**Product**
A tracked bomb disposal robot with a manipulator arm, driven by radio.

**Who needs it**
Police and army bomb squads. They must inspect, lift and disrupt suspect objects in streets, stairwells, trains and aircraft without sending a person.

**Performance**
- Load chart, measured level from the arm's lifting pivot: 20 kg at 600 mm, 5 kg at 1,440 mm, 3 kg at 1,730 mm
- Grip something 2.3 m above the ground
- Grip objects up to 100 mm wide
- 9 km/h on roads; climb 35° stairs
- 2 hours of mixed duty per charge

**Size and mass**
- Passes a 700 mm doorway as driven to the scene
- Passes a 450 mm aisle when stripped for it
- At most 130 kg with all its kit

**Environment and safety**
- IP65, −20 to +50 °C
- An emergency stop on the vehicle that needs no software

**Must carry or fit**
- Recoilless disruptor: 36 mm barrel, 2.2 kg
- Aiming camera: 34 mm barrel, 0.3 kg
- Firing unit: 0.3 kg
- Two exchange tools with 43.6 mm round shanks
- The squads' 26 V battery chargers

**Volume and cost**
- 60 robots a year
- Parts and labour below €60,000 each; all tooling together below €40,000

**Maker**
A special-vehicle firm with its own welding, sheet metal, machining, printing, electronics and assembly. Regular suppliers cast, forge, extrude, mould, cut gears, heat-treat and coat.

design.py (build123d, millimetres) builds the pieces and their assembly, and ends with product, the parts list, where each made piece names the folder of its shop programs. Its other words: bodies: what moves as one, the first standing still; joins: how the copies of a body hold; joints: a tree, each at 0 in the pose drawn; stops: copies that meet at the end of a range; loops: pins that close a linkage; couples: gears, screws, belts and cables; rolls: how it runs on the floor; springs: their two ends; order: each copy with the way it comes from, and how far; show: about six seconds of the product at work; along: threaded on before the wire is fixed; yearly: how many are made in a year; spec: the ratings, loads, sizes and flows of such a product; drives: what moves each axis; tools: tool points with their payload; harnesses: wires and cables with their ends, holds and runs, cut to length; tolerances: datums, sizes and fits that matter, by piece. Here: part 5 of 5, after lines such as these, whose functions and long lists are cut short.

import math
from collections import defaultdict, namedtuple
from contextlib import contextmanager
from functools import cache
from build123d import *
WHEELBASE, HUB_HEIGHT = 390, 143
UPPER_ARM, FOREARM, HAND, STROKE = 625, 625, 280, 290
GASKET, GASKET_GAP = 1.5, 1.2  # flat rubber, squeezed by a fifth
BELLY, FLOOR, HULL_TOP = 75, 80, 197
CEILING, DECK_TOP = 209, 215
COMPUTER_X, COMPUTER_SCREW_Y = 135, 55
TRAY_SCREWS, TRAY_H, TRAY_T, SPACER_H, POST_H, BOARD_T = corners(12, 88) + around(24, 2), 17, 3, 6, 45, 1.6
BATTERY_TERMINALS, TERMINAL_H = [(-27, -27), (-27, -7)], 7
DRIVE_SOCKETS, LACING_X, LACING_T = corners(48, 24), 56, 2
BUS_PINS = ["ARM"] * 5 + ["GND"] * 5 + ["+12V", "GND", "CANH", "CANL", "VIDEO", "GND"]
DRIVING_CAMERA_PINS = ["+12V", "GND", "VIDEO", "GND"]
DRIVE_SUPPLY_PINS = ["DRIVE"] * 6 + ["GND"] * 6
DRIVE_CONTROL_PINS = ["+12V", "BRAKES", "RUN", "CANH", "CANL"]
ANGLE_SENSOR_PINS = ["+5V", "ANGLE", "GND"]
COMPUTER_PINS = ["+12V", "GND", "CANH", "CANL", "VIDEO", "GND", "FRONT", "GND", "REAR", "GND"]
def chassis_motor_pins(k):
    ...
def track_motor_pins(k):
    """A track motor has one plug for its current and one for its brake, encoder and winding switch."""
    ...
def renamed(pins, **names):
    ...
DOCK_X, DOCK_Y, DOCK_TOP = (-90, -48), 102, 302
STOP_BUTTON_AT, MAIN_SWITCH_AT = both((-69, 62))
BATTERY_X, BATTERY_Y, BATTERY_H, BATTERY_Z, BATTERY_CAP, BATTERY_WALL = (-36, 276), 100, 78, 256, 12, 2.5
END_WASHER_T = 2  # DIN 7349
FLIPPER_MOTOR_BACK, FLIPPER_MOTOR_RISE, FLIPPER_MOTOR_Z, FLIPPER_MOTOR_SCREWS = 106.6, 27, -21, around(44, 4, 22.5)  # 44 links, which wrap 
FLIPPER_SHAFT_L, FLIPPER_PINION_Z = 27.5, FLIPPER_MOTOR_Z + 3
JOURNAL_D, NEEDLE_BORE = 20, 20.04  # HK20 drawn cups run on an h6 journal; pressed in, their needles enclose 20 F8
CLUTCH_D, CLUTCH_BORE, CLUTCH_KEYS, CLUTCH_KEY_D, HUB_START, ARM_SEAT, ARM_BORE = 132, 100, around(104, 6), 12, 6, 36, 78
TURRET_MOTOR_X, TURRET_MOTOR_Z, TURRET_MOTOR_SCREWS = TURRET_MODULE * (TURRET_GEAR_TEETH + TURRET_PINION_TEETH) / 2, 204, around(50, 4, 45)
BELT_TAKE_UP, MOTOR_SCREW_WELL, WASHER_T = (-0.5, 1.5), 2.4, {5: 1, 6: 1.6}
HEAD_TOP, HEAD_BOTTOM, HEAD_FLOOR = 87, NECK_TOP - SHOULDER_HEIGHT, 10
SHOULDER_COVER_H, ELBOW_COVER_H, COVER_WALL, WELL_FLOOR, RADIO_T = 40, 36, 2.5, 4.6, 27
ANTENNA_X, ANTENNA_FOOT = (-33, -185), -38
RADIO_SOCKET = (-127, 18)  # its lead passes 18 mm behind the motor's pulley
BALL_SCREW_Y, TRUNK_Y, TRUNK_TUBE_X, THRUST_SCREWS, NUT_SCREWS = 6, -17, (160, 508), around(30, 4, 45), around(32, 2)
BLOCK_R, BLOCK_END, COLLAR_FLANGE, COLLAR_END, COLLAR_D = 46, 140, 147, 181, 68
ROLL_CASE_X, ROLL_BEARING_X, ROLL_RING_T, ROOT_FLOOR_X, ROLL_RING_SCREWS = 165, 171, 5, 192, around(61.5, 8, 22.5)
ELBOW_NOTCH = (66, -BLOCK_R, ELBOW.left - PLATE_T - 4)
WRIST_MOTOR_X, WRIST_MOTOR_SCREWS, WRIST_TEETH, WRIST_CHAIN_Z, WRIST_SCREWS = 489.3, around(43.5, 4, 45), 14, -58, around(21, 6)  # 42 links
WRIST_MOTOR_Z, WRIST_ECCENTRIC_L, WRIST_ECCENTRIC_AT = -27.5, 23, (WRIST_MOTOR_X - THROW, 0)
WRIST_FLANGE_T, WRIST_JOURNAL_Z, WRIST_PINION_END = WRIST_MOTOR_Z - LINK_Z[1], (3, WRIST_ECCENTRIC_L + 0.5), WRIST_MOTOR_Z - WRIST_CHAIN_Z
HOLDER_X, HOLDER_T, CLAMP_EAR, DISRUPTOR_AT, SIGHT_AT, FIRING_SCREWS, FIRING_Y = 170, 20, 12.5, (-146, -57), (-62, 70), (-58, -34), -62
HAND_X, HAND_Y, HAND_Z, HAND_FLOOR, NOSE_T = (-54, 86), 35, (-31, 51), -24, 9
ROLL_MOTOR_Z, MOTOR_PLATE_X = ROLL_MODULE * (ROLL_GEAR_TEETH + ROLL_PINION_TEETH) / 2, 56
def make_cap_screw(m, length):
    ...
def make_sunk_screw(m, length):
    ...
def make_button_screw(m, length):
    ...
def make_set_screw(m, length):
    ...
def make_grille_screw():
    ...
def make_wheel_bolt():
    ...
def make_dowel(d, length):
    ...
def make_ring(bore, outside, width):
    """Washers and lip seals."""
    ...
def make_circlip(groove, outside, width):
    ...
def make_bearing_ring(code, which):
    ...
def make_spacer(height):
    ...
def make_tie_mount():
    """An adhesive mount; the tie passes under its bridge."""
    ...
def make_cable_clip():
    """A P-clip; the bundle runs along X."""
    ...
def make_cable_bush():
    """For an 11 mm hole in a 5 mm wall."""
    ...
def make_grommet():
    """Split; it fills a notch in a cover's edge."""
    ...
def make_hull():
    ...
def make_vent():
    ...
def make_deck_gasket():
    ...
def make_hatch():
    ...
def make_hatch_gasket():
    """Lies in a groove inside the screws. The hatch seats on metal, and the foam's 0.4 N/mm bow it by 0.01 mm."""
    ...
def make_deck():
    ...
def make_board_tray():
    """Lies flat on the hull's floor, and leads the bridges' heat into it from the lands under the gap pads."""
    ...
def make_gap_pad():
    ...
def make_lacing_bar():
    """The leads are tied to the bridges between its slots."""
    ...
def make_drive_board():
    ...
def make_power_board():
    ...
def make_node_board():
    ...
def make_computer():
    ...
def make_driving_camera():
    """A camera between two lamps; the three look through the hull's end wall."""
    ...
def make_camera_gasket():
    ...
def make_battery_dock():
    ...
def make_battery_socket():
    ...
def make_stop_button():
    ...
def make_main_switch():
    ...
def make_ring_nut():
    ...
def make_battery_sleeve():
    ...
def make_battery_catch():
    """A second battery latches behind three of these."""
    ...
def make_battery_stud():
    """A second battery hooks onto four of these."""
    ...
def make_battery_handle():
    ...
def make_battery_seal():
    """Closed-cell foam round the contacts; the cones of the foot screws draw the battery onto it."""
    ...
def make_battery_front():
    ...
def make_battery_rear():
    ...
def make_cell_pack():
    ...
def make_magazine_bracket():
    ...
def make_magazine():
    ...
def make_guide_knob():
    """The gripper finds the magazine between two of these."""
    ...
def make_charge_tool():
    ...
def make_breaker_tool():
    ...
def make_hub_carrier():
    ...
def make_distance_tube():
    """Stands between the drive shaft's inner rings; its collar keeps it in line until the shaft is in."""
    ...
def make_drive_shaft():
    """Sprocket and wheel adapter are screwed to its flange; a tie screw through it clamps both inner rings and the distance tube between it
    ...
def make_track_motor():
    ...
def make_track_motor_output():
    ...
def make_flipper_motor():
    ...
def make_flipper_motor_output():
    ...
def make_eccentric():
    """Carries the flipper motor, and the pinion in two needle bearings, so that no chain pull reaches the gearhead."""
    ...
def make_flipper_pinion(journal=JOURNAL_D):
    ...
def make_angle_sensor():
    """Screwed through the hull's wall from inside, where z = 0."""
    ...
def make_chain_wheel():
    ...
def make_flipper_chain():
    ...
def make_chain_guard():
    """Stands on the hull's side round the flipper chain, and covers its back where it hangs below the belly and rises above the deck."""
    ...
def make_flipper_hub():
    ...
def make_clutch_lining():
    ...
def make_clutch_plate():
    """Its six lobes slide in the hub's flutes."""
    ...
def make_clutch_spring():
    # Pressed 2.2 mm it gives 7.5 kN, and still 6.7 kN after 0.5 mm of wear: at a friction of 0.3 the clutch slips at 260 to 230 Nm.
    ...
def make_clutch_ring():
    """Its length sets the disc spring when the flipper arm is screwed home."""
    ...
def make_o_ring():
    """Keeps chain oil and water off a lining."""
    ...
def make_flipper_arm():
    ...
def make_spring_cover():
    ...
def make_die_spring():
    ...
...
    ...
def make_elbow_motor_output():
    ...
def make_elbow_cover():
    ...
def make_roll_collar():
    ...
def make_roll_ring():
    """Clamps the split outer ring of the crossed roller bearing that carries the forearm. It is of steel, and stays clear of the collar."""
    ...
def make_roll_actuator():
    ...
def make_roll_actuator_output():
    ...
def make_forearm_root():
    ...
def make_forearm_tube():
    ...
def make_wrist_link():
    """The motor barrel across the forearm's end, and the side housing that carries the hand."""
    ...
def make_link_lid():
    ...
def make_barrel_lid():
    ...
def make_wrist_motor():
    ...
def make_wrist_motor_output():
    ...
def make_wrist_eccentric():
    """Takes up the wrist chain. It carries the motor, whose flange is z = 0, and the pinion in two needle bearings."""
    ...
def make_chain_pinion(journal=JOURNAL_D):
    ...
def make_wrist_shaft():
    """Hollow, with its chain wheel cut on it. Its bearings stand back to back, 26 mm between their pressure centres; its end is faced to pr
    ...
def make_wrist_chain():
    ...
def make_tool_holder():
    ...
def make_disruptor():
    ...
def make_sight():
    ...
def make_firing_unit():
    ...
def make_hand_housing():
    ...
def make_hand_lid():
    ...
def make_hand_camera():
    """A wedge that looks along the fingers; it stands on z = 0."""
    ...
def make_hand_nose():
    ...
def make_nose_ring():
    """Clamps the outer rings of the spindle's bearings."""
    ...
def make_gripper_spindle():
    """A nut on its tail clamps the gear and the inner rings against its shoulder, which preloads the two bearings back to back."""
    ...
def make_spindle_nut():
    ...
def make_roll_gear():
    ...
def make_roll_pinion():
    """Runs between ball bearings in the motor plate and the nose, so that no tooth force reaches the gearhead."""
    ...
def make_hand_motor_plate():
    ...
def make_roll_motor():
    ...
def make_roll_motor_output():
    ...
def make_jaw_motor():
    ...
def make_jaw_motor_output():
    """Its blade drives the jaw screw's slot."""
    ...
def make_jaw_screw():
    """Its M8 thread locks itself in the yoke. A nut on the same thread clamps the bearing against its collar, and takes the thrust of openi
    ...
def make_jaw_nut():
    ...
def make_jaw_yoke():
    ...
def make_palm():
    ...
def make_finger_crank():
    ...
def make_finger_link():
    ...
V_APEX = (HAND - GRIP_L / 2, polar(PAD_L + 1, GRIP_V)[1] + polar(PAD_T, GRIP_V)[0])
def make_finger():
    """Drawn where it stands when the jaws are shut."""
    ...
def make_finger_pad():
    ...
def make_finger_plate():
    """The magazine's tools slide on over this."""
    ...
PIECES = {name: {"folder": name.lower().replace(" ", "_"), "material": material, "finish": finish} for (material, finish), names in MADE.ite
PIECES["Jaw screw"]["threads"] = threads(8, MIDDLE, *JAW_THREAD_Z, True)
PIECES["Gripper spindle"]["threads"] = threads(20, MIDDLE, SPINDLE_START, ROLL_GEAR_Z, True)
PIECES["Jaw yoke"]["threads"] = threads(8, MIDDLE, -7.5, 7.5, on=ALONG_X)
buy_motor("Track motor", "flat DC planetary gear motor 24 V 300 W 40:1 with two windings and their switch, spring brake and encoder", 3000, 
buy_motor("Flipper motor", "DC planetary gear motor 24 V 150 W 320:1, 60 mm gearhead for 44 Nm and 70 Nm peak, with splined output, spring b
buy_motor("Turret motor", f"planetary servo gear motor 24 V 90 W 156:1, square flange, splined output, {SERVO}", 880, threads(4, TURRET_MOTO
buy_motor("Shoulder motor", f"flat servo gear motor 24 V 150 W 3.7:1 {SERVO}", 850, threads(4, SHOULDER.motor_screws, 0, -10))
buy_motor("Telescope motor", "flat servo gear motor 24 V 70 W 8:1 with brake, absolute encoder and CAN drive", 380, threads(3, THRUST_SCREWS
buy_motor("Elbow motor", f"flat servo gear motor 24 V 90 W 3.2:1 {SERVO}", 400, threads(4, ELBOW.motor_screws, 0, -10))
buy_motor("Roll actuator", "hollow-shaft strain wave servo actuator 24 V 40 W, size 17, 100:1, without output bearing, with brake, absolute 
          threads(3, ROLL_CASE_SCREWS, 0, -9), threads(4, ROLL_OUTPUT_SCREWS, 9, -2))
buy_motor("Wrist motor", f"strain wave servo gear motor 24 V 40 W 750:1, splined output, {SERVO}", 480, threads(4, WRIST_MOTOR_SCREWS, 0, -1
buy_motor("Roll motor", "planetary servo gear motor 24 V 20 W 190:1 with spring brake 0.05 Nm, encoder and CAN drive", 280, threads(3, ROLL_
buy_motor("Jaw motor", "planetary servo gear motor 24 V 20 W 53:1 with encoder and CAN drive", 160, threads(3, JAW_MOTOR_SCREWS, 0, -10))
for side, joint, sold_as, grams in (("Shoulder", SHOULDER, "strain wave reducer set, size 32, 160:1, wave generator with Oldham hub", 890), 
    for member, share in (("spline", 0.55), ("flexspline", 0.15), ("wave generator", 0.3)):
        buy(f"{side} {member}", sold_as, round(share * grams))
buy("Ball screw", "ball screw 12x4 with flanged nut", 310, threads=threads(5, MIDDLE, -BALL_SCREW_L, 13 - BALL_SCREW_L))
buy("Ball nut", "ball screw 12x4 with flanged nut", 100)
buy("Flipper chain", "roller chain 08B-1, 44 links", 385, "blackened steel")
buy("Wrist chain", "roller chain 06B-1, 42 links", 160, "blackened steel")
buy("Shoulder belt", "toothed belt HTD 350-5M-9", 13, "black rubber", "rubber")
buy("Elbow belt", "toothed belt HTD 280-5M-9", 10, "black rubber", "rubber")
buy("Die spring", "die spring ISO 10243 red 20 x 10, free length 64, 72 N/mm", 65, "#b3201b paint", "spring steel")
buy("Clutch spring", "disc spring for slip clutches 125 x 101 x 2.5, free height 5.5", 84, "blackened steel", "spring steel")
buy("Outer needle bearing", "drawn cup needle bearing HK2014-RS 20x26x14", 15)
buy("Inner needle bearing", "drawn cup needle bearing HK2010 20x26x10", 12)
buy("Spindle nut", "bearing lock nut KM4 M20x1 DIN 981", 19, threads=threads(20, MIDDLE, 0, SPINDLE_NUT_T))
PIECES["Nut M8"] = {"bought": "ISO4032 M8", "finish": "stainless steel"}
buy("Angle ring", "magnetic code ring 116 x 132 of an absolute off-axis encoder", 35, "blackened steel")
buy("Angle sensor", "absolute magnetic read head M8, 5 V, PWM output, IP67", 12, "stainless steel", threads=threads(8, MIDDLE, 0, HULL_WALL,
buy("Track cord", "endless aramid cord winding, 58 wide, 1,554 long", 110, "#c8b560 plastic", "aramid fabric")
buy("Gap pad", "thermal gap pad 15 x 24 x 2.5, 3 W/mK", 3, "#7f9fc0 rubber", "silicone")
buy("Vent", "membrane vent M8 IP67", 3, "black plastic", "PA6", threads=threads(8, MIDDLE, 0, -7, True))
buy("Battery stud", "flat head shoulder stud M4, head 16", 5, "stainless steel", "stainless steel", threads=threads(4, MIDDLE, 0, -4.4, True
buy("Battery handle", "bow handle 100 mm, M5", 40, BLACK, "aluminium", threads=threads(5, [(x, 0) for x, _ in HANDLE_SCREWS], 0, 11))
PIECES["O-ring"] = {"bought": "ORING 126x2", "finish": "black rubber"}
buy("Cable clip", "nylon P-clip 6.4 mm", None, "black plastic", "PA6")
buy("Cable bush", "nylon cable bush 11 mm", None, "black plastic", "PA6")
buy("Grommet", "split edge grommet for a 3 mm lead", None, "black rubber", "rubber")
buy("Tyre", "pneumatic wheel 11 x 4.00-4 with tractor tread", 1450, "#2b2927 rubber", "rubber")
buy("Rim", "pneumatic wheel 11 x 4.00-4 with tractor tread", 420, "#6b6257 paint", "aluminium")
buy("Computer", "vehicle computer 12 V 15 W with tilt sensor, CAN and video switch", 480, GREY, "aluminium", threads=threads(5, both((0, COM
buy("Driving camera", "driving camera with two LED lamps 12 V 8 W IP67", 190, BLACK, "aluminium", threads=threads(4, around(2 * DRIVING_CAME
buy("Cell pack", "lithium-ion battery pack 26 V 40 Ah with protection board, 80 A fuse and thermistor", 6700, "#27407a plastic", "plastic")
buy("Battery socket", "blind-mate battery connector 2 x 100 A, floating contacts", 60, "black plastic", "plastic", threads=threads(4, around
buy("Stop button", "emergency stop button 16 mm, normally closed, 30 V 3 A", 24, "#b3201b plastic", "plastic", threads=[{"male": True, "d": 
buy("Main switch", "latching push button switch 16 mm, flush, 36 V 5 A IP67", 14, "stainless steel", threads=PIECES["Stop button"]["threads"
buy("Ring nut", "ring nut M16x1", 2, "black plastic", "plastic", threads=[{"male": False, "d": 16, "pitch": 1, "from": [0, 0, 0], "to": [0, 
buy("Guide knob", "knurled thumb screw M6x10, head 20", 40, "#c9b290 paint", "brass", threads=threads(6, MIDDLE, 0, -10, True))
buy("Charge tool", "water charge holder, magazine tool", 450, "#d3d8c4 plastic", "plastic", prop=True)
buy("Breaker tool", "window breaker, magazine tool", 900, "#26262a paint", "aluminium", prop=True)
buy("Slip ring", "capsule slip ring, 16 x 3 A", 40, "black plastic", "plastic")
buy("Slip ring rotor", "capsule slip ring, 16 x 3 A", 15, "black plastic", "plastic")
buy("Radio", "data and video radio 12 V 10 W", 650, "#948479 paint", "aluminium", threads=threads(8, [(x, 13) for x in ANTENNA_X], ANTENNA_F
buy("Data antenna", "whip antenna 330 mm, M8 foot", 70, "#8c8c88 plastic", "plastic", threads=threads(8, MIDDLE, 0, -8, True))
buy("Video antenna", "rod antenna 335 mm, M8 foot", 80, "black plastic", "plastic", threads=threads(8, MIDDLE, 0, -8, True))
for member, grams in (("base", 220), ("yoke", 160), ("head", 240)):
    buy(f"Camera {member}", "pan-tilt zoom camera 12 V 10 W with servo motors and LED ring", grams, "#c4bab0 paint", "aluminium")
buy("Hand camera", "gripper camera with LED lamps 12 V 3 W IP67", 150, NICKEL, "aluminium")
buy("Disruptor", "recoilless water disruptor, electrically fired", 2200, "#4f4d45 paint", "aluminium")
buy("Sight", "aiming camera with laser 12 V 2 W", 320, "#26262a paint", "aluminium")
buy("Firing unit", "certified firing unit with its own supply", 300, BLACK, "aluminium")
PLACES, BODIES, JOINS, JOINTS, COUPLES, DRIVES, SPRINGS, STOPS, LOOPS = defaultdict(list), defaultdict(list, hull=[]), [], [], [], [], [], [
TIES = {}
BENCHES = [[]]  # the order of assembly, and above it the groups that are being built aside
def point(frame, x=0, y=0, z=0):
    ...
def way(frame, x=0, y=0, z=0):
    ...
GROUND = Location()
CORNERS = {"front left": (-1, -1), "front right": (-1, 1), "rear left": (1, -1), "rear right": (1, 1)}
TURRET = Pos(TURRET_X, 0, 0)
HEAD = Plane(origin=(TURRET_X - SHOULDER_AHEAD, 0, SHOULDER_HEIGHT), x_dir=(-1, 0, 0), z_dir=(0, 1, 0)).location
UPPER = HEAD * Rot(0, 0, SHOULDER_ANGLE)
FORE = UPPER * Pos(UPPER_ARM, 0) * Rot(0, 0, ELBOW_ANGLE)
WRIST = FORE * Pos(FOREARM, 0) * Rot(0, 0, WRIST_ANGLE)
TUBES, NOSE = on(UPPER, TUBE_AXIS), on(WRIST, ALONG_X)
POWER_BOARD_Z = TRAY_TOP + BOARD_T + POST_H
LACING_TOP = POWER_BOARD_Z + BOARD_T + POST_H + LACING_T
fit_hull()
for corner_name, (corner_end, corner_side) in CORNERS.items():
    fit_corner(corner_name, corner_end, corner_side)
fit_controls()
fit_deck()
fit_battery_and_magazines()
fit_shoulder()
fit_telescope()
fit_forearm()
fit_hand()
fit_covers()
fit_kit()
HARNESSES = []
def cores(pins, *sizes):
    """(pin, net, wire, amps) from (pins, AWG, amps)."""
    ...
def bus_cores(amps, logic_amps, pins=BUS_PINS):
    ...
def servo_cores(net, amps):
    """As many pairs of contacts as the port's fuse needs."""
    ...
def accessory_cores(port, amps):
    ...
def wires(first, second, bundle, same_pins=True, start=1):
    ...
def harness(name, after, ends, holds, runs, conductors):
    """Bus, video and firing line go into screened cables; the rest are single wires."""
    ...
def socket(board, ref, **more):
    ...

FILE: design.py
def outlet(copy, frame, at, out, row, by="lead"):
    return {"on": copy, "by": by, "at": point(frame, *at), "out": way(frame, *Vector(out).normalized()), "row": way(frame, *row)}


def inline_pair(body, frame, at, along, first, second, **more):
    """Both halves of a plug pair; the cable of the first leaves along that way."""
    return [{"by": "Micro-Fit 2x8", "body": body, "at": point(frame, *at), "out": way(frame, *(side * Vector(along).normalized())), "row": way(frame, z=1), "mates": mate, "fitted_in_place": True, **more}
            for side, mate in ((1, second), (-1, first))]


def via(frame, *spots):
    return [point(frame, *spot) for spot in spots]


def taped(copy, frame, at, along):
    return {"by": "tape", "on": copy, "at": point(frame, *at), "along": way(frame, *along)}


def sleeved(*run):
    return {"via": list(run), "cover": "braid"}


def lead(name, after, unit, run, plug, bundle, **holds):
    """A harness with two ends."""
    harness(name, after, {"unit": unit, "plug": plug}, holds, [run | {"via": ["unit", *run["via"], "plug"]} if isinstance(run, dict) else ["unit", *run, "plug"]],
            wires("plug", "unit", bundle, unit.get("by") not in ("lead", "solder")))


def wire_hull():
    power, early, last = "Power board-1", "Wheel bolt-4", "Driving camera-2"
    for k, (side, half, tracks, flippers, camera) in enumerate((("left", GROUND, (1, 3), (3, 2), "front"), ("right", Rot(0, 0, 180), (4, 2), (4, 1), "rear")), 1):
        board = f"Drive board-{k}"
        laced = lambda end, y: {"tie": f"Lacing bar-{k if end > 0 else 3 - k}", "at": point(half, end * LACING_X, y, LACING_TOP + 2.8), "along": way(half, x=1), "after": last}
        for end, track, flipper, ref in zip((-1, 1), tracks, flippers, (1, 3)):
            current, signals = track_motor_pins(ref + 1)
            harness(f"Track motor {track}", early,
                    {"unit": outlet(f"Track motor-{track}", half, (end * 195, -19, 171), (0, 0, 1), (1, 0, 0)), "plug": socket(board, f"J{ref + 1}"), "signals": socket(board, f"J{6 + ref // 2}")},
                    {"tie": laced(end, 5 * end - 15)}, [["unit", 158, *via(half, (end * 165, 8 * end - 20, 192), (end * 120, 9 * end - 20, 195)), "tie", 90, "plug"], ["tie", 106, "signals"]],
                    wires("plug", "unit", cores(current, ((1, 2), 16, 14))) + wires("signals", "unit", cores(signals, ((1, 2), 24, 0.3), (range(3, 8), 26, 0.05)), False, 3))
            bow = [(-72, -93, 170), (-50, -78, 152)] if end < 0 else [(78, -94, 124), (56, -90, 146), (49, -78, 146)]
            tail = (end * (WHEELBASE / 2 - FLIPPER_MOTOR_BACK), -77, HUB_HEIGHT - end * FLIPPER_MOTOR_RISE)
            lead(f"Flipper motor {flipper}", early, outlet(f"Flipper motor-{flipper}", half, tail, (0, -1, 0), (0, 0, 1)), [100, *via(half, *bow)], socket(board, f"J{ref}"),
                 cores(chassis_motor_pins(ref), ((1, 4), 16, 6), ((2, 3), 24, 0.3), ((5, 6, 7, 8), 26, 0.05)))
            bow = [(-116, -88, 158), (-88, -88, 151), (-62, -90, 143), (-53, -92, 128)] if end < 0 else [(114, -90, 112), (90, -96, 102), (62, -95, 116)]
            lead(f"Angle sensor {track}", early, outlet(f"Angle sensor-{track}", half, (end * 133, -92, HUB_HEIGHT - end * 5.5), (0, 0, -end), (1, 0, 0)), [122, *via(half, *bow)], socket(board, f"J{8 + ref // 2}"),
                 cores(renamed(ANGLE_SENSOR_PINS, ANGLE=f"ANGLE{ref}"), ((1, 2, 3), 26, 0.05)))
        lead(f"Supply {side}", early, socket(board, "J5"), [122, *via(half, (45, -49, 165), (30, -52, 194))], socket(power, f"J{k + 1}", after=last),
             cores(renamed(DRIVE_SUPPLY_PINS, DRIVE=f"{side.upper()}>DRIVE"), (range(1, 13), 18, 28 / 6)))
        lead(f"Control {side}", early, socket(board, "J10"), [108, *via(half, (-47, -51, 150), (-39, -55, 172))], socket(power, f"J{k + 11}", after=last),
             cores(renamed(DRIVE_CONTROL_PINS, BRAKES=f"{side.upper()}_BRAKES>BRAKES"), ((2,), 24, 1.2), ((1, 3, 4, 5), 24, 0.1)))
        lead(f"Driving camera {camera}", last, outlet(f"Driving camera-{k}", half, (GASKET_GAP - 275, 60, 168), (1, 0, 0), (0, 1, 0)), [87, *via(half, (-240, 60, 183)), "tape", 146, *via(half, (-89, 68, 204)), "tie", 65],
             socket(power, f"J{k + 7}"), cores(renamed(DRIVING_CAMERA_PINS, VIDEO=camera.upper()), ((1, 2), 24, 0.7), ((3, 4), 26, 0.05)),
             tape=taped(f"Track motor-{k + 1}", half, (-WHEELBASE / 2, 60, 187.3), (1, 0, 0)), tie=laced(-1, 70))
    lead("Computer", last, outlet("Computer-1", GROUND, (COMPUTER_X, 8, FLOOR + 75), (0, 0, 1), (0, 1, 0), "JST PHD 2x5"), [105, *via(GROUND, (105, 10, 196)), "tie", 65], socket(power, "J7"),
         cores(COMPUTER_PINS, ((1, 2), 24, 1.3), (range(3, 11), 26, 0.05)), tie=laced(-1, -10))
    for pole, net, ref, y, stud in zip(("plus", "minus"), ("BAT", "GND"), ("J1", "J11"), (-9, 9), BATTERY_TERMINALS):  # right-angle lugs
        lead(f"Battery {pole}", last, outlet("Battery socket-1", GROUND, (-65, y, BATTERY_Z - 9.8), (0, 0, -1), (0, 1, 0), "solder"), [134, *via(GROUND, (-72, 1.5 * y, 215), (-46, stud[1] + 12 + y, 199))],
             socket(power, ref, by="ring M5", at=point(GROUND, *stud, POWER_BOARD_Z + BOARD_T + TERMINAL_H), out=way(GROUND, z=1)), cores([net], ((1,), 6, 62)))
    lead("Stop button", last, outlet("Stop button-1", GROUND, (*STOP_BUTTON_AT, DOCK_TOP - 28), (0, 0, -1), (0, 1, 0), "solder"), sleeved(175, *via(GROUND, (-66, -62, 210), (-45, -75, 199), (-18, -72, 192), (-20, -58, 172))),
         socket(power, "J6"), cores(["STOP", "RUN"], ((1, 2), 24, 0.2)))
    lead("Main switch", last, outlet("Main switch-1", GROUND, (*MAIN_SWITCH_AT, DOCK_TOP - 28), (0, 0, -1), (0, 1, 0), "solder"), sleeved(175, *via(GROUND, (-66, 60, 210), (-45, 54, 200), (-22, 68, 195), (-28, 61, 172))),
         socket(power, "J10"), cores(["STANDBY", "LOGIC"], ((1, 2), 20, 3.2)))
    lead("Turret motor", last, outlet("Turret motor-1", TURRET, (TURRET_MOTOR_X, -21, TURRET_MOTOR_Z - 97), (0, -1, 0), (0, 0, 1)), sleeved(175, *via(GROUND, (-138, -50, 135), (-130, -50, 185), (-89, -42, 198)), "tie", 60),
         socket(power, "J5"), servo_cores("TURRET", 3.75), tie=laced(1, 40))
    lead("Slip ring", last, outlet("Slip ring-1", TURRET, (0, 12, 194), (0, 1, 0), (1, 0, 0)), sleeved(182, *via(GROUND, (-185, 42, 197), (-89, 44, 204.5)), "tie", 68), socket(power, "J4"),
         bus_cores(12, 2.4, renamed(BUS_PINS, **{"+12V": "ARM12"})), tie=laced(1, -40))


def wire_arm():
    """Each lead is laid and tied while its room is open. It is plugged when the drive plate has been threaded over it and the node board is on."""
    head, elbow, hand, last = "Node board-1", "Node board-2", "Node board-3", "Hand camera-1"
    threaded = {"fitted_in_place": True}
    lead("Neck", TIES["neck"]["tie"], outlet("Slip ring rotor-1", TURRET, (0, 0, CEILING + 18), (0, 0, 1), (1, 0, 0)), sleeved(220, *via(HEAD, (-85, -60, 0), (-110, -16, -8)), "tie", 88, *via(HEAD, (-125, -3, -52), (-121, -16, -84))),
         socket(head, "J2", after=head), bus_cores(12, 2.4), tie=TIES["neck"])
    lead("Shoulder motor", "Shoulder motor-1", outlet("Shoulder motor-1", HEAD, (-99, 13, 17), (0, -1, 0), (1, 0, 0)), [140, *via(HEAD, (-101, -1, 0), (-110, 0, -50), (-105, -6, -82))], socket(head, "J4", after=head), servo_cores("MOTOR2", 6.3))
    lead("Turret camera", "Camera base-1", outlet("Camera base-1", HEAD, (-70, HEAD_TOP, 10), (0, -1, 0), (0, 0, 1)), sleeved(102, *via(HEAD, (-65, 39, 12)), "tie", 125, *via(HEAD, (-88, -3, -50), (-88, -28, -82))),
         socket(head, "J6", after=head), accessory_cores(1, 0.85), tie=TIES["roof"])
    lead("Radio", "Arm root-1", outlet("Radio-1", HEAD, (*RADIO_SOCKET, -93), (0, 0, 1), (1, 0, 0), "JST GH 6"), [104, *via(HEAD, (-133, -4, -74), (-126, -38, -86))], socket(head, "J7"), accessory_cores(2, 0.85))
    mouth = lambda z: {"by": "glue", "on": "Trunk tube-1", "at": point(TUBES, 0, TRUNK_Y, z), "along": way(TUBES, z=1), "after": "Trunk tube-1"}
    bus, ties = bus_cores(10.1, 1.4), lambda *names: {name: TIES[name] for name in names}
    from_shoulder, into_tube = inline_pair("upper arm", UPPER, (2, 24, 92), (-1, 0, 0), "Shoulder trunk.root", "Upper arm trunk.root", after="@telescope")
    from_tube, into_elbow = inline_pair("sleeve", UPPER, (556, -29, 82), (-1, 0, 0), "Upper arm trunk.sleeve", "Elbow trunk.sleeve", after="Elbow housing-1")
    harness("Shoulder trunk", "Arm root-1", {"head": socket(head, "J1"), "root": from_shoulder}, ties("shoulder post"),
            [["head", 52, "shoulder post"], sleeved("shoulder post", 280, *via(HEAD, (-14, -7, -85), (0, 0, -66), (0, 0, 50)), *via(UPPER, (-14, -6, 78), (-33, 6, 90)), "root")], wires("head", "root", bus))
    harness("Upper arm trunk", TIES["loop"]["tie"], {"root": into_tube, "sleeve": from_tube},
            {"foot": mouth(TRUNK_TUBE_X[0] + 4), "top": mouth(TRUNK_TUBE_X[1] - 4), **ties("mouth", "riser", "loop")},
            [["root", 80, "mouth"], sleeved("mouth", 336, "riser", 55, *via(TUBES, (-14, 9, 434)), "loop", 330, *via(TUBES, (-3, 19, 160), (-2, 1, 133), (0, TRUNK_Y, 152)), "foot"), ["foot", 340, "top", 48, "sleeve"]],
            wires("root", "sleeve", bus))
    harness("Elbow trunk", last,
            {"sleeve": into_elbow | {"after": last}, "elbow": socket(elbow, "J1", **threaded), "port": socket(elbow, "J3", **threaded), "motor": outlet("Telescope motor-1", UPPER, (604, 12, 92), (1, 0, 0), (0, 1, 0), "JST PHD 2x4")},
            ties("housing", "elbow post"),
            [["sleeve", 36, "housing"], sleeved("housing", 245, *via(UPPER, (622, -19, 80), (UPPER_ARM, 0, 48), (UPPER_ARM, 0, -54)), *via(FORE, (14, -6, -69)), "elbow post"),
             ["elbow post", 75, "elbow"], ["motor", 115, *via(UPPER, (622, 0, 102), (600, -22, 104), (580, -32, 98)), "housing"], ["elbow post", 90, *via(FORE, (105, -22, -69)), "port"]],
            wires("sleeve", "elbow", bus) + wires("port", "motor", servo_cores("MOTOR1", 2.9)))
    lead("Elbow motor", "Elbow motor-1", outlet("Elbow motor-1", FORE, (85.2, 14.2, 18), (1, 1, 0), (0, 0, 1)), [145, *via(FORE, (95, 26, 0), (98, 27, -37), (108, 18, -66), (124, -4, -68))], socket(elbow, "J4", after=elbow), servo_cores("MOTOR2", 3.8))
    lead("Roll actuator", "@roll unit", outlet("Roll actuator-1", FORE, (ROLL_CASE_X - 52, 12, -17), (-1, 0, 0), (0, 1, 0)), [100, *via(FORE, (104, 19, -26), (116, 25, -38), (126, 16, -66))], socket(elbow, "J5", after=elbow), servo_cores("MOTOR3", 1))
    lead("Elbow camera", "Camera base-2", outlet("Camera base-2", FORE, (104, BLOCK_R, 0), (0, -1, 0), (1, 0, 0)), [105, *via(FORE, (102, 26, -14), (102, 24, -37), (98, 12, -63))], socket(elbow, "J7", after=elbow), accessory_cores(2, 0.85))
    in_link, in_hand = {"after": "@wrist"}, {"after": TIES["palm side"]["tie"]}
    harness("Forearm trunk", TIES["forearm"]["tie"],
            {"elbow": socket(elbow, "J2", after=elbow, **threaded), "hand": socket(hand, "J1", **in_hand, **threaded), "port": socket(hand, "J3", **in_hand, **threaded),
             "motor": outlet("Wrist motor-1", FORE, (WRIST_MOTOR_X - 20, 0, WRIST_MOTOR_Z + 62), (-1, 0, 0), (0, 1, 0)) | in_link},
            {**ties("block", "forearm"), "barrel": TIES["barrel"] | in_link, "link": TIES["link"] | in_link, "palm side": TIES["palm side"] | in_hand},
            [["elbow", 70, *via(FORE, (112, 21, -68), (110, 31, -45)), "block"],
             sleeved("block", 369, *via(FORE, (101, 26, -4), (100, 7, 0), (114, 0, 0), (195, 0, 0)), "forearm",
                     168, *via(FORE, (440, 0, 4), (454.5, -2, -20), (454.5, -2, -42), (456, 7, -60), (470, 19, -67)), "barrel", 45, "link",
                     189, *via(FORE, (610, 9, -70), (FOREARM, 0, -55), (FOREARM, 0, -22)), *via(WRIST, (3, -14, 4)), "palm side"),
             ["palm side", 32, "hand"], ["motor", 160, *via(FORE, (456, 3, 12), (454.5, 2.5, -42), (457, 10, -60), (471, 20, -67)), "barrel"], ["palm side", 50, "port"]],
            wires("elbow", "hand", bus_cores(2.4, 0.3)) + wires("port", "motor", servo_cores("MOTOR1", 1), False))
    lead("Roll motor", in_hand["after"], outlet("Roll motor-1", WRIST, (-12, 0, ROLL_MOTOR_Z), (-1, 0, 0), (0, 1, 0)), [90], socket(hand, "J4"), servo_cores("MOTOR2", 0.8))
    lead("Jaw motor", in_hand["after"], outlet("Jaw motor-1", WRIST, (8, 6, 4), (-1, 0, 0), (0, 0, 1)), [110, *via(WRIST, (-20, 18, 30))], socket(hand, "J5"), servo_cores("MOTOR3", 0.6))
    lead("Hand camera", in_hand["after"], outlet("Hand camera-1", WRIST, (34, HAND_Y, 8), (0, -1, 0), (0, 0, 1)), [105, *via(WRIST, (22, 22, 16), (-4, 22, 14))], socket(hand, "J7"), accessory_cores(2, 0.25))


def wire_antennas():
    for name, x, port, length, lean in zip(("Data antenna", "Video antenna"), ANTENNA_X, (-76, -144.2), (111, 68), (0, 1)):
        HARNESSES.append({"name": name, "after": "Video antenna-1",
                          "ends": {"foot": outlet(f"{name}-1", HEAD, (x, ANTENNA_FOOT - 14, -106), (0, -1, 0), (0, 0, 1)),
                                   "radio": outlet("Radio-1", HEAD, (port, 1.8 * lean - 63, -106), (-lean, -1, 0), (0, 0, 1), "SMA")},
                          "runs": [["foot", length, *via(HEAD, ((x + port) / 2, 34 * lean - 106, -106)), "radio"]], "cables": [{"kind": "coax", "d": 1.8, "from": "foot", "to": "radio"}]})


def wire_disruptor():
    lead("Firing unit", "Hand camera-1", outlet("Firing unit-1", FORE, (90, -77, -44), (-1, 0, 0), (0, 0, 1)), sleeved(46, "grommet", 70, *via(FORE, (72, -27, -52), (86, -20, -63))),
         socket("Node board-2", "J6"), accessory_cores(1, 0.3), grommet={"by": "Grommet-1", "at": point(FORE * Pos(ELBOW_NOTCH), y=COVER_WALL / 2), "along": way(FORE, y=1), "after": "@elbow cover"})
    lead("Sight", "Firing unit-1", outlet("Sight-1", FORE, (190, SIGHT_AT[1] - 17, SIGHT_AT[0]), (0, -1, 0), (1, 0, 0)), sleeved(90), outlet("Firing unit-1", FORE, (190, FIRING_Y, -56), (0, 1, 0), (1, 0, 0), "M8 4"),
         cores(DRIVING_CAMERA_PINS, ((1, 2), 26, 0.2), ((3, 4), 26, 0.05)))
    lead("Disruptor", "Firing unit-1", outlet("Disruptor-1", FORE, (60, DISRUPTOR_AT[1] - 25, DISRUPTOR_AT[0]), (0, -1, 0), (1, 0, 0)), sleeved(90, *via(FORE, (80, -102, -122))),
         outlet("Firing unit-1", FORE, (112, -82, -72), (0, 0, -1), (1, 0, 0), "M8 3"), cores(["FIRE", "RETURN"], ((1, 2), 22, 1)))


wire_hull()
wire_arm()
wire_antennas()
wire_disruptor()

if __name__ == "__main__":
    assembly = Compound(children=[
        *[place * make_hull() for place in PLACES["Hull"]],  # Hull
        *[place * make_eccentric() for place in PLACES["Eccentric"]],  # Eccentric
        *[place * make_board_tray() for place in PLACES["Board tray"]],  # Board tray
        *[place * make_drive_board() for place in PLACES["Drive board"]],  # Drive board
        *[place * make_power_board() for place in PLACES["Power board"]],  # Power board
        *[place * make_lacing_bar() for place in PLACES["Lacing bar"]],  # Lacing bar
        *[place * make_camera_gasket() for place in PLACES["Camera gasket"]],  # Camera gasket
        *[place * make_hub_carrier() for place in PLACES["Hub carrier"]],  # Hub carrier
        *[place * make_distance_tube() for place in PLACES["Distance tube"]],  # Distance tube
        *[place * make_chain_guard() for place in PLACES["Chain guard"]],  # Chain guard
        *[place * make_flipper_hub() for place in PLACES["Flipper hub"]],  # Flipper hub
        *[place * make_chain_wheel() for place in PLACES["Chain wheel"]],  # Chain wheel
        *[place * make_clutch_lining() for place in PLACES["Clutch lining"]],  # Clutch lining
        *[place * make_clutch_plate() for place in PLACES["Clutch plate"]],  # Clutch plate
        *[place * make_clutch_ring() for place in PLACES["Clutch ring"]],  # Clutch ring
        *[place * make_flipper_arm() for place in PLACES["Flipper arm"]],  # Flipper arm
        *[place * make_plunger() for place in PLACES["Plunger"]],  # Plunger
        *[place * make_spring_cover() for place in PLACES["Spring cover"]],  # Spring cover
        *[place * make_drive_shaft() for place in PLACES["Drive shaft"]],  # Drive shaft
        *[place * make_flipper_pinion() for place in PLACES["Flipper pinion"]],  # Flipper pinion
        *[place * make_sprocket() for place in PLACES["Sprocket"]],  # Sprocket
        *[place * make_flipper_frame() for place in PLACES["Flipper frame"]],  # Flipper frame
        *[place * make_idler_axle() for place in PLACES["Idler axle"]],  # Idler axle
        *[place * make_idler_disc() for place in PLACES["Idler disc"]],  # Idler disc
        *[place * make_lower_rail() for place in PLACES["Lower rail"]],  # Lower rail
        *[place * make_upper_rail() for place in PLACES["Upper rail"]],  # Upper rail
        *[place * make_pivot_pin() for place in PLACES["Pivot pin"]],  # Pivot pin
        *[place * make_track() for place in PLACES["Track"]],  # Track
        *[place * make_wheel_adapter() for place in PLACES["Wheel adapter"]],  # Wheel adapter
        *[place * make_wheel_cap() for place in PLACES["Wheel cap"]],  # Wheel cap
        *[place * make_deck_gasket() for place in PLACES["Deck gasket"]],  # Deck gasket
        *[place * make_deck() for place in PLACES["Deck"]],  # Deck
        *[place * make_turret_pinion() for place in PLACES["Turret pinion"]],  # Turret pinion
        *[place * make_pedestal() for place in PLACES["Pedestal"]],  # Pedestal
        *[place * make_turret_neck() for place in PLACES["Turret neck"]],  # Turret neck
        *[place * make_turret_flange() for place in PLACES["Turret flange"]],  # Turret flange
        *[place * make_turret_gear() for place in PLACES["Turret gear"]],  # Turret gear
        *[place * make_battery_dock() for place in PLACES["Battery dock"]],  # Battery dock
        *[place * make_hatch_gasket() for place in PLACES["Hatch gasket"]],  # Hatch gasket
        *[place * make_hatch() for place in PLACES["Hatch"]],  # Hatch
        *[place * make_battery_sleeve() for place in PLACES["Battery sleeve"]],  # Battery sleeve
        *[place * make_battery_front() for place in PLACES["Battery front"]],  # Battery front
        *[place * make_battery_seal() for place in PLACES["Battery seal"]],  # Battery seal
        *[place * make_battery_rear() for place in PLACES["Battery rear"]],  # Battery rear
        *[place * make_magazine_bracket() for place in PLACES["Magazine bracket"]],  # Magazine bracket
        *[place * make_magazine() for place in PLACES["Magazine"]],  # Magazine
        *[place * make_shoulder_housing() for place in PLACES["Shoulder housing"]],  # Shoulder housing
        *[place * make_shoulder_hub() for place in PLACES["Shoulder hub"]],  # Shoulder hub
        *[place * make_shoulder_ring() for place in PLACES["Shoulder ring"]],  # Shoulder ring
        *[place * make_wire_tube() for place in PLACES["Wire tube"]],  # Wire tube
        *[place * make_shoulder_plate() for place in PLACES["Shoulder plate"]],  # Shoulder plate
        *[place * make_input_shaft() for place in PLACES["Input shaft"]],  # Input shaft
        *[place * make_large_pulley() for place in PLACES["Large pulley"]],  # Large pulley
        *[place * make_small_pulley() for place in PLACES["Small pulley"]],  # Small pulley
        *[place * make_node_board() for place in PLACES["Node board"]],  # Node board
        *[place * make_accessory_rail() for place in PLACES["Accessory rail"]],  # Accessory rail
        *[place * make_port_cover() for place in PLACES["Port cover"]],  # Port cover
        *[place * make_arm_root() for place in PLACES["Arm root"]],  # Arm root
        *[place * make_inner_tube() for place in PLACES["Inner tube"]],  # Inner tube
        *[place * make_nut_plate() for place in PLACES["Nut plate"]],  # Nut plate
        *[place * make_slider() for place in PLACES["Slider"]],  # Slider
        *[place * make_outer_tube() for place in PLACES["Outer tube"]],  # Outer tube
        *[place * make_guard_strip() for place in PLACES["Guard strip"]],  # Guard strip
        *[place * make_guide_bush() for place in PLACES["Guide bush"]],  # Guide bush
        *[place * make_wiper_lip() for place in PLACES["Wiper lip"]],  # Wiper lip
        *[place * make_wiper() for place in PLACES["Wiper"]],  # Wiper
        *[place * make_thrust_housing() for place in PLACES["Thrust housing"]],  # Thrust housing
        *[place * make_coupling() for place in PLACES["Coupling"]],  # Coupling
        *[place * make_thrust_plate() for place in PLACES["Thrust plate"]],  # Thrust plate
        *[place * make_trunk_tube() for place in PLACES["Trunk tube"]],  # Trunk tube
        *[place * make_elbow_housing() for place in PLACES["Elbow housing"]],  # Elbow housing
        *[place * make_elbow_block() for place in PLACES["Elbow block"]],  # Elbow block
        *[place * make_elbow_hub() for place in PLACES["Elbow hub"]],  # Elbow hub
        *[place * make_elbow_ring() for place in PLACES["Elbow ring"]],  # Elbow ring
        *[place * make_elbow_plate() for place in PLACES["Elbow plate"]],  # Elbow plate
        *[place * make_roll_collar() for place in PLACES["Roll collar"]],  # Roll collar

        *[place * make_roll_ring() for place in PLACES["Roll ring"]],  # Roll ring
        *[place * make_tool_holder() for place in PLACES["Tool holder"]],  # Tool holder
        *[place * make_forearm_root() for place in PLACES["Forearm root"]],  # Forearm root
        *[place * make_forearm_tube() for place in PLACES["Forearm tube"]],  # Forearm tube
        *[place * make_wrist_link() for place in PLACES["Wrist link"]],  # Wrist link
        *[place * make_chain_pinion() for place in PLACES["Chain pinion"]],  # Chain pinion
        *[place * make_wrist_shaft() for place in PLACES["Wrist shaft"]],  # Wrist shaft
        *[place * make_hand_housing() for place in PLACES["Hand housing"]],  # Hand housing
        *[place * make_hand_nose() for place in PLACES["Hand nose"]],  # Hand nose
        *[place * make_gripper_spindle() for place in PLACES["Gripper spindle"]],  # Gripper spindle
        *[place * make_jaw_screw() for place in PLACES["Jaw screw"]],  # Jaw screw
        *[place * make_nose_ring() for place in PLACES["Nose ring"]],  # Nose ring
        *[place * make_roll_gear() for place in PLACES["Roll gear"]],  # Roll gear
        *[place * make_hand_motor_plate() for place in PLACES["Hand motor plate"]],  # Hand motor plate
        *[place * make_roll_pinion() for place in PLACES["Roll pinion"]],  # Roll pinion
        *[place * make_palm() for place in PLACES["Palm"]],  # Palm
        *[place * make_jaw_yoke() for place in PLACES["Jaw yoke"]],  # Jaw yoke
        *[place * make_finger_crank() for place in PLACES["Finger crank"]],  # Finger crank
        *[place * make_finger_link() for place in PLACES["Finger link"]],  # Finger link
        *[place * make_finger() for place in PLACES["Finger"]],  # Finger
        *[place * make_finger_pad() for place in PLACES["Finger pad"]],  # Finger pad
        *[place * make_finger_plate() for place in PLACES["Finger plate"]],  # Finger plate
        *[place * make_root_lid() for place in PLACES["Root lid"]],  # Root lid
        *[place * make_elbow_lid() for place in PLACES["Elbow lid"]],  # Elbow lid
        *[place * make_barrel_lid() for place in PLACES["Barrel lid"]],  # Barrel lid
        *[place * make_link_lid() for place in PLACES["Link lid"]],  # Link lid
        *[place * make_hand_lid() for place in PLACES["Hand lid"]],  # Hand lid
        *[place * make_elbow_cover() for place in PLACES["Elbow cover"]],  # Elbow cover
        *[place * make_shoulder_cover() for place in PLACES["Shoulder cover"]],  # Shoulder cover
        *[place * make_idler_sleeve() for place in PLACES["Idler sleeve"]],  # Idler sleeve
        *[place * make_wrist_eccentric() for place in PLACES["Wrist eccentric"]],  # Wrist eccentric
        *[place * make_battery_catch() for place in PLACES["Battery catch"]],  # Battery catch
        *[place * make_vent() for place in PLACES["Vent"]],  # Vent
        *[place * make_angle_sensor() for place in PLACES["Angle sensor"]],  # Angle sensor
        *[place * make_ring(NEEDLE_BORE, 26, 14) for place in PLACES["Outer needle bearing"]],  # Outer needle bearing
        *[place * make_ring(NEEDLE_BORE, 26, 10) for place in PLACES["Inner needle bearing"]],  # Inner needle bearing
        *[place * make_flipper_motor() for place in PLACES["Flipper motor"]],  # Flipper motor
        *[place * make_flipper_motor_output() for place in PLACES["Flipper motor output"]],  # Flipper motor output
        *[place * make_gap_pad() for place in PLACES["Gap pad"]],  # Gap pad
        *[place * make_computer() for place in PLACES["Computer"]],  # Computer
        *[place * make_driving_camera() for place in PLACES["Driving camera"]],  # Driving camera
        *[place * make_track_motor() for place in PLACES["Track motor"]],  # Track motor
        *[place * make_track_motor_output() for place in PLACES["Track motor output"]],  # Track motor output
        *[place * make_ring(116, CLUTCH_D, 2) for place in PLACES["Angle ring"]],  # Angle ring
        *[place * make_o_ring() for place in PLACES["O-ring"]],  # O-ring
        *[place * make_clutch_spring() for place in PLACES["Clutch spring"]],  # Clutch spring
        *[place * make_die_spring() for place in PLACES["Die spring"]],  # Die spring
        *[place * make_flipper_chain() for place in PLACES["Flipper chain"]],  # Flipper chain
        *[place * make_track_cord() for place in PLACES["Track cord"]],  # Track cord
        *[place * make_rim() for place in PLACES["Rim"]],  # Rim
        *[place * make_tyre() for place in PLACES["Tyre"]],  # Tyre
        *[place * make_wheel_bolt() for place in PLACES["Wheel bolt"]],  # Wheel bolt
        *[place * make_turret_motor() for place in PLACES["Turret motor"]],  # Turret motor
        *[place * make_turret_motor_output() for place in PLACES["Turret motor output"]],  # Turret motor output
        *[place * make_slip_ring() for place in PLACES["Slip ring"]],  # Slip ring
        *[place * make_slip_ring_rotor() for place in PLACES["Slip ring rotor"]],  # Slip ring rotor
        *[place * make_stop_button() for place in PLACES["Stop button"]],  # Stop button
        *[place * make_ring_nut() for place in PLACES["Ring nut"]],  # Ring nut
        *[place * make_main_switch() for place in PLACES["Main switch"]],  # Main switch
        *[place * make_battery_socket() for place in PLACES["Battery socket"]],  # Battery socket
        *[place * make_cell_pack() for place in PLACES["Cell pack"]],  # Cell pack
        *[place * make_battery_handle() for place in PLACES["Battery handle"]],  # Battery handle
        *[place * make_battery_stud() for place in PLACES["Battery stud"]],  # Battery stud
        *[place * make_guide_knob() for place in PLACES["Guide knob"]],  # Guide knob
        *[place * make_charge_tool() for place in PLACES["Charge tool"]],  # Charge tool
        *[place * make_breaker_tool() for place in PLACES["Breaker tool"]],  # Breaker tool
        *[place * make_tie_mount() for place in PLACES["Tie mount"]],  # Tie mount
        *[place * make_shoulder_spline() for place in PLACES["Shoulder spline"]],  # Shoulder spline
        *[place * make_shoulder_flexspline() for place in PLACES["Shoulder flexspline"]],  # Shoulder flexspline
        *[place * make_shoulder_wave_generator() for place in PLACES["Shoulder wave generator"]],  # Shoulder wave generator
        *[place * make_shoulder_motor() for place in PLACES["Shoulder motor"]],  # Shoulder motor
        *[place * make_shoulder_motor_output() for place in PLACES["Shoulder motor output"]],  # Shoulder motor output
        *[place * make_shoulder_belt() for place in PLACES["Shoulder belt"]],  # Shoulder belt
        *[place * make_cable_clip() for place in PLACES["Cable clip"]],  # Cable clip
        *[place * make_camera_base() for place in PLACES["Camera base"]],  # Camera base
        *[place * make_camera_yoke() for place in PLACES["Camera yoke"]],  # Camera yoke
        *[place * make_camera_head() for place in PLACES["Camera head"]],  # Camera head
        *[place * make_ball_nut() for place in PLACES["Ball nut"]],  # Ball nut
        *[place * make_ball_screw() for place in PLACES["Ball screw"]],  # Ball screw
        *[place * make_telescope_motor() for place in PLACES["Telescope motor"]],  # Telescope motor
        *[place * make_telescope_motor_output() for place in PLACES["Telescope motor output"]],  # Telescope motor output
        *[place * make_elbow_spline() for place in PLACES["Elbow spline"]],  # Elbow spline
        *[place * make_elbow_flexspline() for place in PLACES["Elbow flexspline"]],  # Elbow flexspline
        *[place * make_elbow_wave_generator() for place in PLACES["Elbow wave generator"]],  # Elbow wave generator
        *[place * make_elbow_motor() for place in PLACES["Elbow motor"]],  # Elbow motor
        *[place * make_elbow_motor_output() for place in PLACES["Elbow motor output"]],  # Elbow motor output
        *[place * make_elbow_belt() for place in PLACES["Elbow belt"]],  # Elbow belt
        *[place * make_roll_actuator() for place in PLACES["Roll actuator"]],  # Roll actuator
        *[place * make_roll_actuator_output() for place in PLACES["Roll actuator output"]],  # Roll actuator output
        *[place * make_cable_bush() for place in PLACES["Cable bush"]],  # Cable bush
        *[place * make_wrist_motor() for place in PLACES["Wrist motor"]],  # Wrist motor
        *[place * make_wrist_motor_output() for place in PLACES["Wrist motor output"]],  # Wrist motor output
        *[place * make_wrist_chain() for place in PLACES["Wrist chain"]],  # Wrist chain
        *[place * make_roll_motor() for place in PLACES["Roll motor"]],  # Roll motor
        *[place * make_roll_motor_output() for place in PLACES["Roll motor output"]],  # Roll motor output
        *[place * make_jaw_motor() for place in PLACES["Jaw motor"]],  # Jaw motor
        *[place * make_jaw_motor_output() for place in PLACES["Jaw motor output"]],  # Jaw motor output
        *[place * make_hand_camera() for place in PLACES["Hand camera"]],  # Hand camera
        *[place * make_grommet() for place in PLACES["Grommet"]],  # Grommet
        *[place * make_grille_screw() for place in PLACES["Grille screw"]],  # Grille screw
        *[place * make_radio() for place in PLACES["Radio"]],  # Radio
        *[place * make_data_antenna() for place in PLACES["Data antenna"]],  # Data antenna
        *[place * make_video_antenna() for place in PLACES["Video antenna"]],  # Video antenna
        *[place * make_disruptor() for place in PLACES["Disruptor"]],  # Disruptor
        *[place * make_sight() for place in PLACES["Sight"]],  # Sight
        *[place * make_firing_unit() for place in PLACES["Firing unit"]],  # Firing unit
        *[place * make_spindle_nut() for place in PLACES["Spindle nut"]],  # Spindle nut
        *[place * make_bearing_ring("308", "inner") for place in PLACES["Bearing 308 inner"]],  # Bearing 308 inner
        *[place * make_bearing_ring("308", "outer") for place in PLACES["Bearing 308 outer"]],  # Bearing 308 outer
        *[place * make_bearing_ring("688", "inner") for place in PLACES["Bearing 688 inner"]],  # Bearing 688 inner
        *[place * make_bearing_ring("688", "outer") for place in PLACES["Bearing 688 outer"]],  # Bearing 688 outer
        *[place * make_bearing_ring("6005", "inner") for place in PLACES["Bearing 6005 inner"]],  # Bearing 6005 inner
        *[place * make_bearing_ring("6005", "outer") for place in PLACES["Bearing 6005 outer"]],  # Bearing 6005 outer
        *[place * make_bearing_ring("6804", "inner") for place in PLACES["Bearing 6804 inner"]],  # Bearing 6804 inner
        *[place * make_bearing_ring("6804", "outer") for place in PLACES["Bearing 6804 outer"]],  # Bearing 6804 outer
        *[place * make_bearing_ring("6811", "inner") for place in PLACES["Bearing 6811 inner"]],  # Bearing 6811 inner
        *[place * make_bearing_ring("6811", "outer") for place in PLACES["Bearing 6811 outer"]],  # Bearing 6811 outer
        *[place * make_bearing_ring("6902", "inner") for place in PLACES["Bearing 6902 inner"]],  # Bearing 6902 inner
        *[place * make_bearing_ring("6902", "outer") for place in PLACES["Bearing 6902 outer"]],  # Bearing 6902 outer
        *[place * make_bearing_ring("71806", "inner") for place in PLACES["Bearing 71806 inner"]],  # Bearing 71806 inner
        *[place * make_bearing_ring("71806", "outer") for place in PLACES["Bearing 71806 outer"]],  # Bearing 71806 outer
        *[place * make_bearing_ring("71814", "inner") for place in PLACES["Bearing 71814 inner"]],  # Bearing 71814 inner
        *[place * make_bearing_ring("71814", "outer") for place in PLACES["Bearing 71814 outer"]],  # Bearing 71814 outer
        *[place * make_bearing_ring("RB3010", "inner") for place in PLACES["Bearing RB3010 inner"]],  # Bearing RB3010 inner
        *[place * make_bearing_ring("RB3010", "outer") for place in PLACES["Bearing RB3010 outer"]],  # Bearing RB3010 outer
        *[place * make_bearing_ring("RB4510", "inner") for place in PLACES["Bearing RB4510 inner"]],  # Bearing RB4510 inner
        *[place * make_bearing_ring("RB4510", "outer") for place in PLACES["Bearing RB4510 outer"]],  # Bearing RB4510 outer
        *[place * make_bearing_ring("RB8016", "inner") for place in PLACES["Bearing RB8016 inner"]],  # Bearing RB8016 inner
        *[place * make_bearing_ring("RB8016", "outer") for place in PLACES["Bearing RB8016 outer"]],  # Bearing RB8016 outer
        *[place * make_button_screw(3, 4) for place in PLACES["Button screw M3x4"]],  # Button screw M3x4
        *[place * make_button_screw(3, 5) for place in PLACES["Button screw M3x5"]],  # Button screw M3x5
        *[place * make_button_screw(3, 6) for place in PLACES["Button screw M3x6"]],  # Button screw M3x6
        *[place * make_button_screw(3, 8) for place in PLACES["Button screw M3x8"]],  # Button screw M3x8
        *[place * make_button_screw(3, 12) for place in PLACES["Button screw M3x12 12.9"]],  # Button screw M3x12 12.9
        *[place * make_button_screw(4, 8) for place in PLACES["Button screw M4x8"]],  # Button screw M4x8
        *[place * make_button_screw(4, 10) for place in PLACES["Button screw M4x10"]],  # Button screw M4x10
        *[place * make_button_screw(4, 16) for place in PLACES["Button screw M4x16"]],  # Button screw M4x16
        *[place * make_button_screw(4, 20) for place in PLACES["Button screw M4x20"]],  # Button screw M4x20
        *[place * make_button_screw(5, 12) for place in PLACES["Button screw M5x12"]],  # Button screw M5x12
        *[place * make_button_screw(5, 16) for place in PLACES["Button screw M5x16"]],  # Button screw M5x16
        *[place * make_button_screw(5, 20) for place in PLACES["Button screw M5x20"]],  # Button screw M5x20
        *[place * make_button_screw(6, 12) for place in PLACES["Button screw M6x12 12.9"]],  # Button screw M6x12 12.9
        *[place * make_button_screw(6, 16) for place in PLACES["Button screw M6x16"]],  # Button screw M6x16
        *[place * make_button_screw(8, 16) for place in PLACES["Button screw M8x16"]],  # Button screw M8x16
        *[place * make_cap_screw(2, 5) for place in PLACES["Cap screw M2x5"]],  # Cap screw M2x5
        *[place * make_cap_screw(3, 6) for place in PLACES["Cap screw M3x6"]],  # Cap screw M3x6
        *[place * make_cap_screw(3, 8) for place in PLACES["Cap screw M3x8"]],  # Cap screw M3x8
        *[place * make_cap_screw(3, 10) for place in PLACES["Cap screw M3x10 12.9"]],  # Cap screw M3x10 12.9
        *[place * make_cap_screw(3, 16) for place in PLACES["Cap screw M3x16"]],  # Cap screw M3x16
        *[place * make_cap_screw(4, 10) for place in PLACES["Cap screw M4x10"]],  # Cap screw M4x10
        *[place * make_cap_screw(4, 12) for place in PLACES["Cap screw M4x12 12.9"]],  # Cap screw M4x12 12.9
        *[place * make_cap_screw(4, 16) for place in PLACES["Cap screw M4x16"]],  # Cap screw M4x16
        *[place * make_cap_screw(4, 20) for place in PLACES["Cap screw M4x20"]],  # Cap screw M4x20
        *[place * make_cap_screw(4, 22) for place in PLACES["Cap screw M4x22 12.9"]],  # Cap screw M4x22 12.9
        *[place * make_cap_screw(4, 25) for place in PLACES["Cap screw M4x25 12.9"]],  # Cap screw M4x25 12.9
        *[place * make_cap_screw(4, 60) for place in PLACES["Cap screw M4x60"]],  # Cap screw M4x60
        *[place * make_cap_screw(5, 12) for place in PLACES["Cap screw M5x12"]],  # Cap screw M5x12
        *[place * make_cap_screw(5, 16) for place in PLACES["Cap screw M5x16"]],  # Cap screw M5x16
        *[place * make_cap_screw(5, 20) for place in PLACES["Cap screw M5x20"]],  # Cap screw M5x20
        *[place * make_cap_screw(5, 25) for place in PLACES["Cap screw M5x25"]],  # Cap screw M5x25
        *[place * make_cap_screw(5, 25) for place in PLACES["Cap screw M5x25 12.9"]],  # Cap screw M5x25 12.9
        *[place * make_cap_screw(5, 30) for place in PLACES["Cap screw M5x30 12.9"]],  # Cap screw M5x30 12.9
        *[place * make_cap_screw(6, 16) for place in PLACES["Cap screw M6x16"]],  # Cap screw M6x16
        *[place * make_cap_screw(6, 16) for place in PLACES["Cap screw M6x16 12.9"]],  # Cap screw M6x16 12.9
        *[place * make_cap_screw(6, 20) for place in PLACES["Cap screw M6x20"]],  # Cap screw M6x20
        *[place * make_cap_screw(6, 25) for place in PLACES["Cap screw M6x25 12.9"]],  # Cap screw M6x25 12.9
        *[place * make_cap_screw(8, 20) for place in PLACES["Cap screw M8x20 12.9"]],  # Cap screw M8x20 12.9
        *[place * make_cap_screw(8, 90) for place in PLACES["Cap screw M8x90"]],  # Cap screw M8x90
        *[place * make_circlip(9.6, 14, 1) for place in PLACES["Circlip 10"]],  # Circlip 10
        *[place * make_circlip(52, 59.5, 2) for place in PLACES["Circlip 55"]],  # Circlip 55
        *[place * make_dowel(3, 16) for place in PLACES["Dowel 3x16"]],  # Dowel 3x16
        *[place * make_dowel(5, 20) for place in PLACES["Dowel 5x20"]],  # Dowel 5x20
        *[place * make_dowel(5, 24) for place in PLACES["Dowel 5x24"]],  # Dowel 5x24
        *[place * make_dowel(5, 32) for place in PLACES["Dowel 5x32"]],  # Dowel 5x32
        *[place * make_dowel(6, 16) for place in PLACES["Dowel 6x16"]],  # Dowel 6x16
        *[place * make_dowel(6, 24) for place in PLACES["Dowel 6x24"]],  # Dowel 6x24
        *[place * make_dowel(6, 28) for place in PLACES["Dowel 6x28"]],  # Dowel 6x28
        *[place * make_dowel(8, 20) for place in PLACES["Dowel 8x20"]],  # Dowel 8x20
        *[place * make_dowel(8, 30) for place in PLACES["Dowel 8x30"]],  # Dowel 8x30
        *[place * make_jaw_nut() for place in PLACES["Nut M8"]],  # Nut M8
        *[place * make_ring(30, 47, 6) for place in PLACES["Seal 30x47x6"]],  # Seal 30x47x6
        *[place * make_ring(55, 63, 4) for place in PLACES["Seal 55x63x4"]],  # Seal 55x63x4
        *[place * make_ring(60, 72, 4) for place in PLACES["Seal 60x72x4"]],  # Seal 60x72x4
        *[place * make_ring(77, 85, 4) for place in PLACES["Seal 77x85x4"]],  # Seal 77x85x4
        *[place * make_ring(90, 110, 8) for place in PLACES["Seal 90x110x8"]],  # Seal 90x110x8
        *[place * make_set_screw(4, 5) for place in PLACES["Set screw M4x5"]],  # Set screw M4x5
        *[place * make_set_screw(4, 8) for place in PLACES["Set screw M4x8"]],  # Set screw M4x8
        *[place * make_set_screw(5, 20) for place in PLACES["Set screw M5x20"]],  # Set screw M5x20
        *[place * make_spacer(6) for place in PLACES["Spacer 6"]],  # Spacer 6
        *[place * make_spacer(25) for place in PLACES["Spacer 25"]],  # Spacer 25
        *[place * make_spacer(45) for place in PLACES["Spacer 45"]],  # Spacer 45
        *[place * make_sunk_screw(3, 8) for place in PLACES["Sunk screw M3x8"]],  # Sunk screw M3x8
        *[place * make_sunk_screw(3, 10) for place in PLACES["Sunk screw M3x10"]],  # Sunk screw M3x10
        *[place * make_sunk_screw(3, 12) for place in PLACES["Sunk screw M3x12"]],  # Sunk screw M3x12
        *[place * make_sunk_screw(3, 12) for place in PLACES["Sunk screw M3x12 12.9"]],  # Sunk screw M3x12 12.9
        *[place * make_sunk_screw(3, 16) for place in PLACES["Sunk screw M3x16 12.9"]],  # Sunk screw M3x16 12.9
        *[place * make_sunk_screw(3, 45) for place in PLACES["Sunk screw M3x45"]],  # Sunk screw M3x45
        *[place * make_sunk_screw(4, 12) for place in PLACES["Sunk screw M4x12"]],  # Sunk screw M4x12
        *[place * make_sunk_screw(4, 18) for place in PLACES["Sunk screw M4x18 12.9"]],  # Sunk screw M4x18 12.9
        *[place * make_sunk_screw(4, 20) for place in PLACES["Sunk screw M4x20"]],  # Sunk screw M4x20
        *[place * make_sunk_screw(4, 20) for place in PLACES["Sunk screw M4x20 12.9"]],  # Sunk screw M4x20 12.9
        *[place * make_sunk_screw(5, 12) for place in PLACES["Sunk screw M5x12"]],  # Sunk screw M5x12
        *[place * make_sunk_screw(5, 16) for place in PLACES["Sunk screw M5x16"]],  # Sunk screw M5x16
        *[place * make_sunk_screw(5, 18) for place in PLACES["Sunk screw M5x18 12.9"]],  # Sunk screw M5x18 12.9
        *[place * make_sunk_screw(5, 20) for place in PLACES["Sunk screw M5x20 12.9"]],  # Sunk screw M5x20 12.9
        *[place * make_sunk_screw(5, 22) for place in PLACES["Sunk screw M5x22 12.9"]],  # Sunk screw M5x22 12.9
        *[place * make_sunk_screw(6, 16) for place in PLACES["Sunk screw M6x16"]],  # Sunk screw M6x16
        *[place * make_sunk_screw(6, 20) for place in PLACES["Sunk screw M6x20"]],  # Sunk screw M6x20
        *[place * make_ring(5.3, 10, WASHER_T[5]) for place in PLACES["Washer M5"]],  # Washer M5
        *[place * make_ring(6.4, 12, WASHER_T[6]) for place in PLACES["Washer M6"]],  # Washer M6
        *[place * make_ring(5.3, 15, END_WASHER_T) for place in PLACES["Wide washer M5"]],  # Wide washer M5
    ])

FLIPPERS = [f"{corner} flipper" for corner in CORNERS]
product = {
    "name": "Four-flipper bomb disposal robot",
    "yearly": 60,
    "pieces": PIECES,
    "bodies": dict(BODIES),
    "joins": JOINS,
    "joints": JOINTS,
    "stops": STOPS,
    "loops": LOOPS,
    "couples": COUPLES,
    "springs": SPRINGS,
    "drives": DRIVES,
    # The computer keeps the arm within the load chart (20 kg at 600 mm, 5 kg at 1,440 mm, 3 kg at 1,730 mm). By its tilt sensor it shortens the reach
    # to the side and on slopes, so that the weight stays inside the tracks and asks under 58 Nm of the turret.
    "tools": [{"on": "Palm-1", "at": point(WRIST, V_APEX[0]), "payload_kg": 5}],
    "rolls": {"along": way(GROUND, x=-1), "wheels": [[f"{corner} wheel", f"Tyre-{k + 1}"] for k, corner in enumerate(CORNERS)]},
    "harnesses": HARNESSES,
    "tolerances": {pinion: {"features": [{"at": [JOURNAL_D / 2, 0, start + 5], "size": "h6"}]} for pinion, start in (("Flipper pinion", FLIPPER_PINION_Z), ("Chain pinion", WRIST_JOURNAL_Z[0]))},
    "order": BENCHES[0],
    "show": [{"move": {"roll": 400, **{flipper: -12 for flipper in FLIPPERS}, "turret camera tilt": 80}, "seconds": 1.5},
             {"move": {"shoulder": -90, "elbow": 65, "telescope": STROKE, "wrist": 55, "gripper roll": 90, "jaws": 5}, "seconds": 2},
             {"move": {"jaws": -10}, "seconds": 0.7},
             {"move": {"shoulder": -55, "elbow": 85, "turret": 60, "forearm roll": 90, "elbow camera tilt": -30, FLIPPERS[2]: 45, FLIPPERS[3]: 45}, "seconds": 2}],
    "spec": {"grams": 101850, "volts": 26, "ip": 65, "run_hours": 2},
}
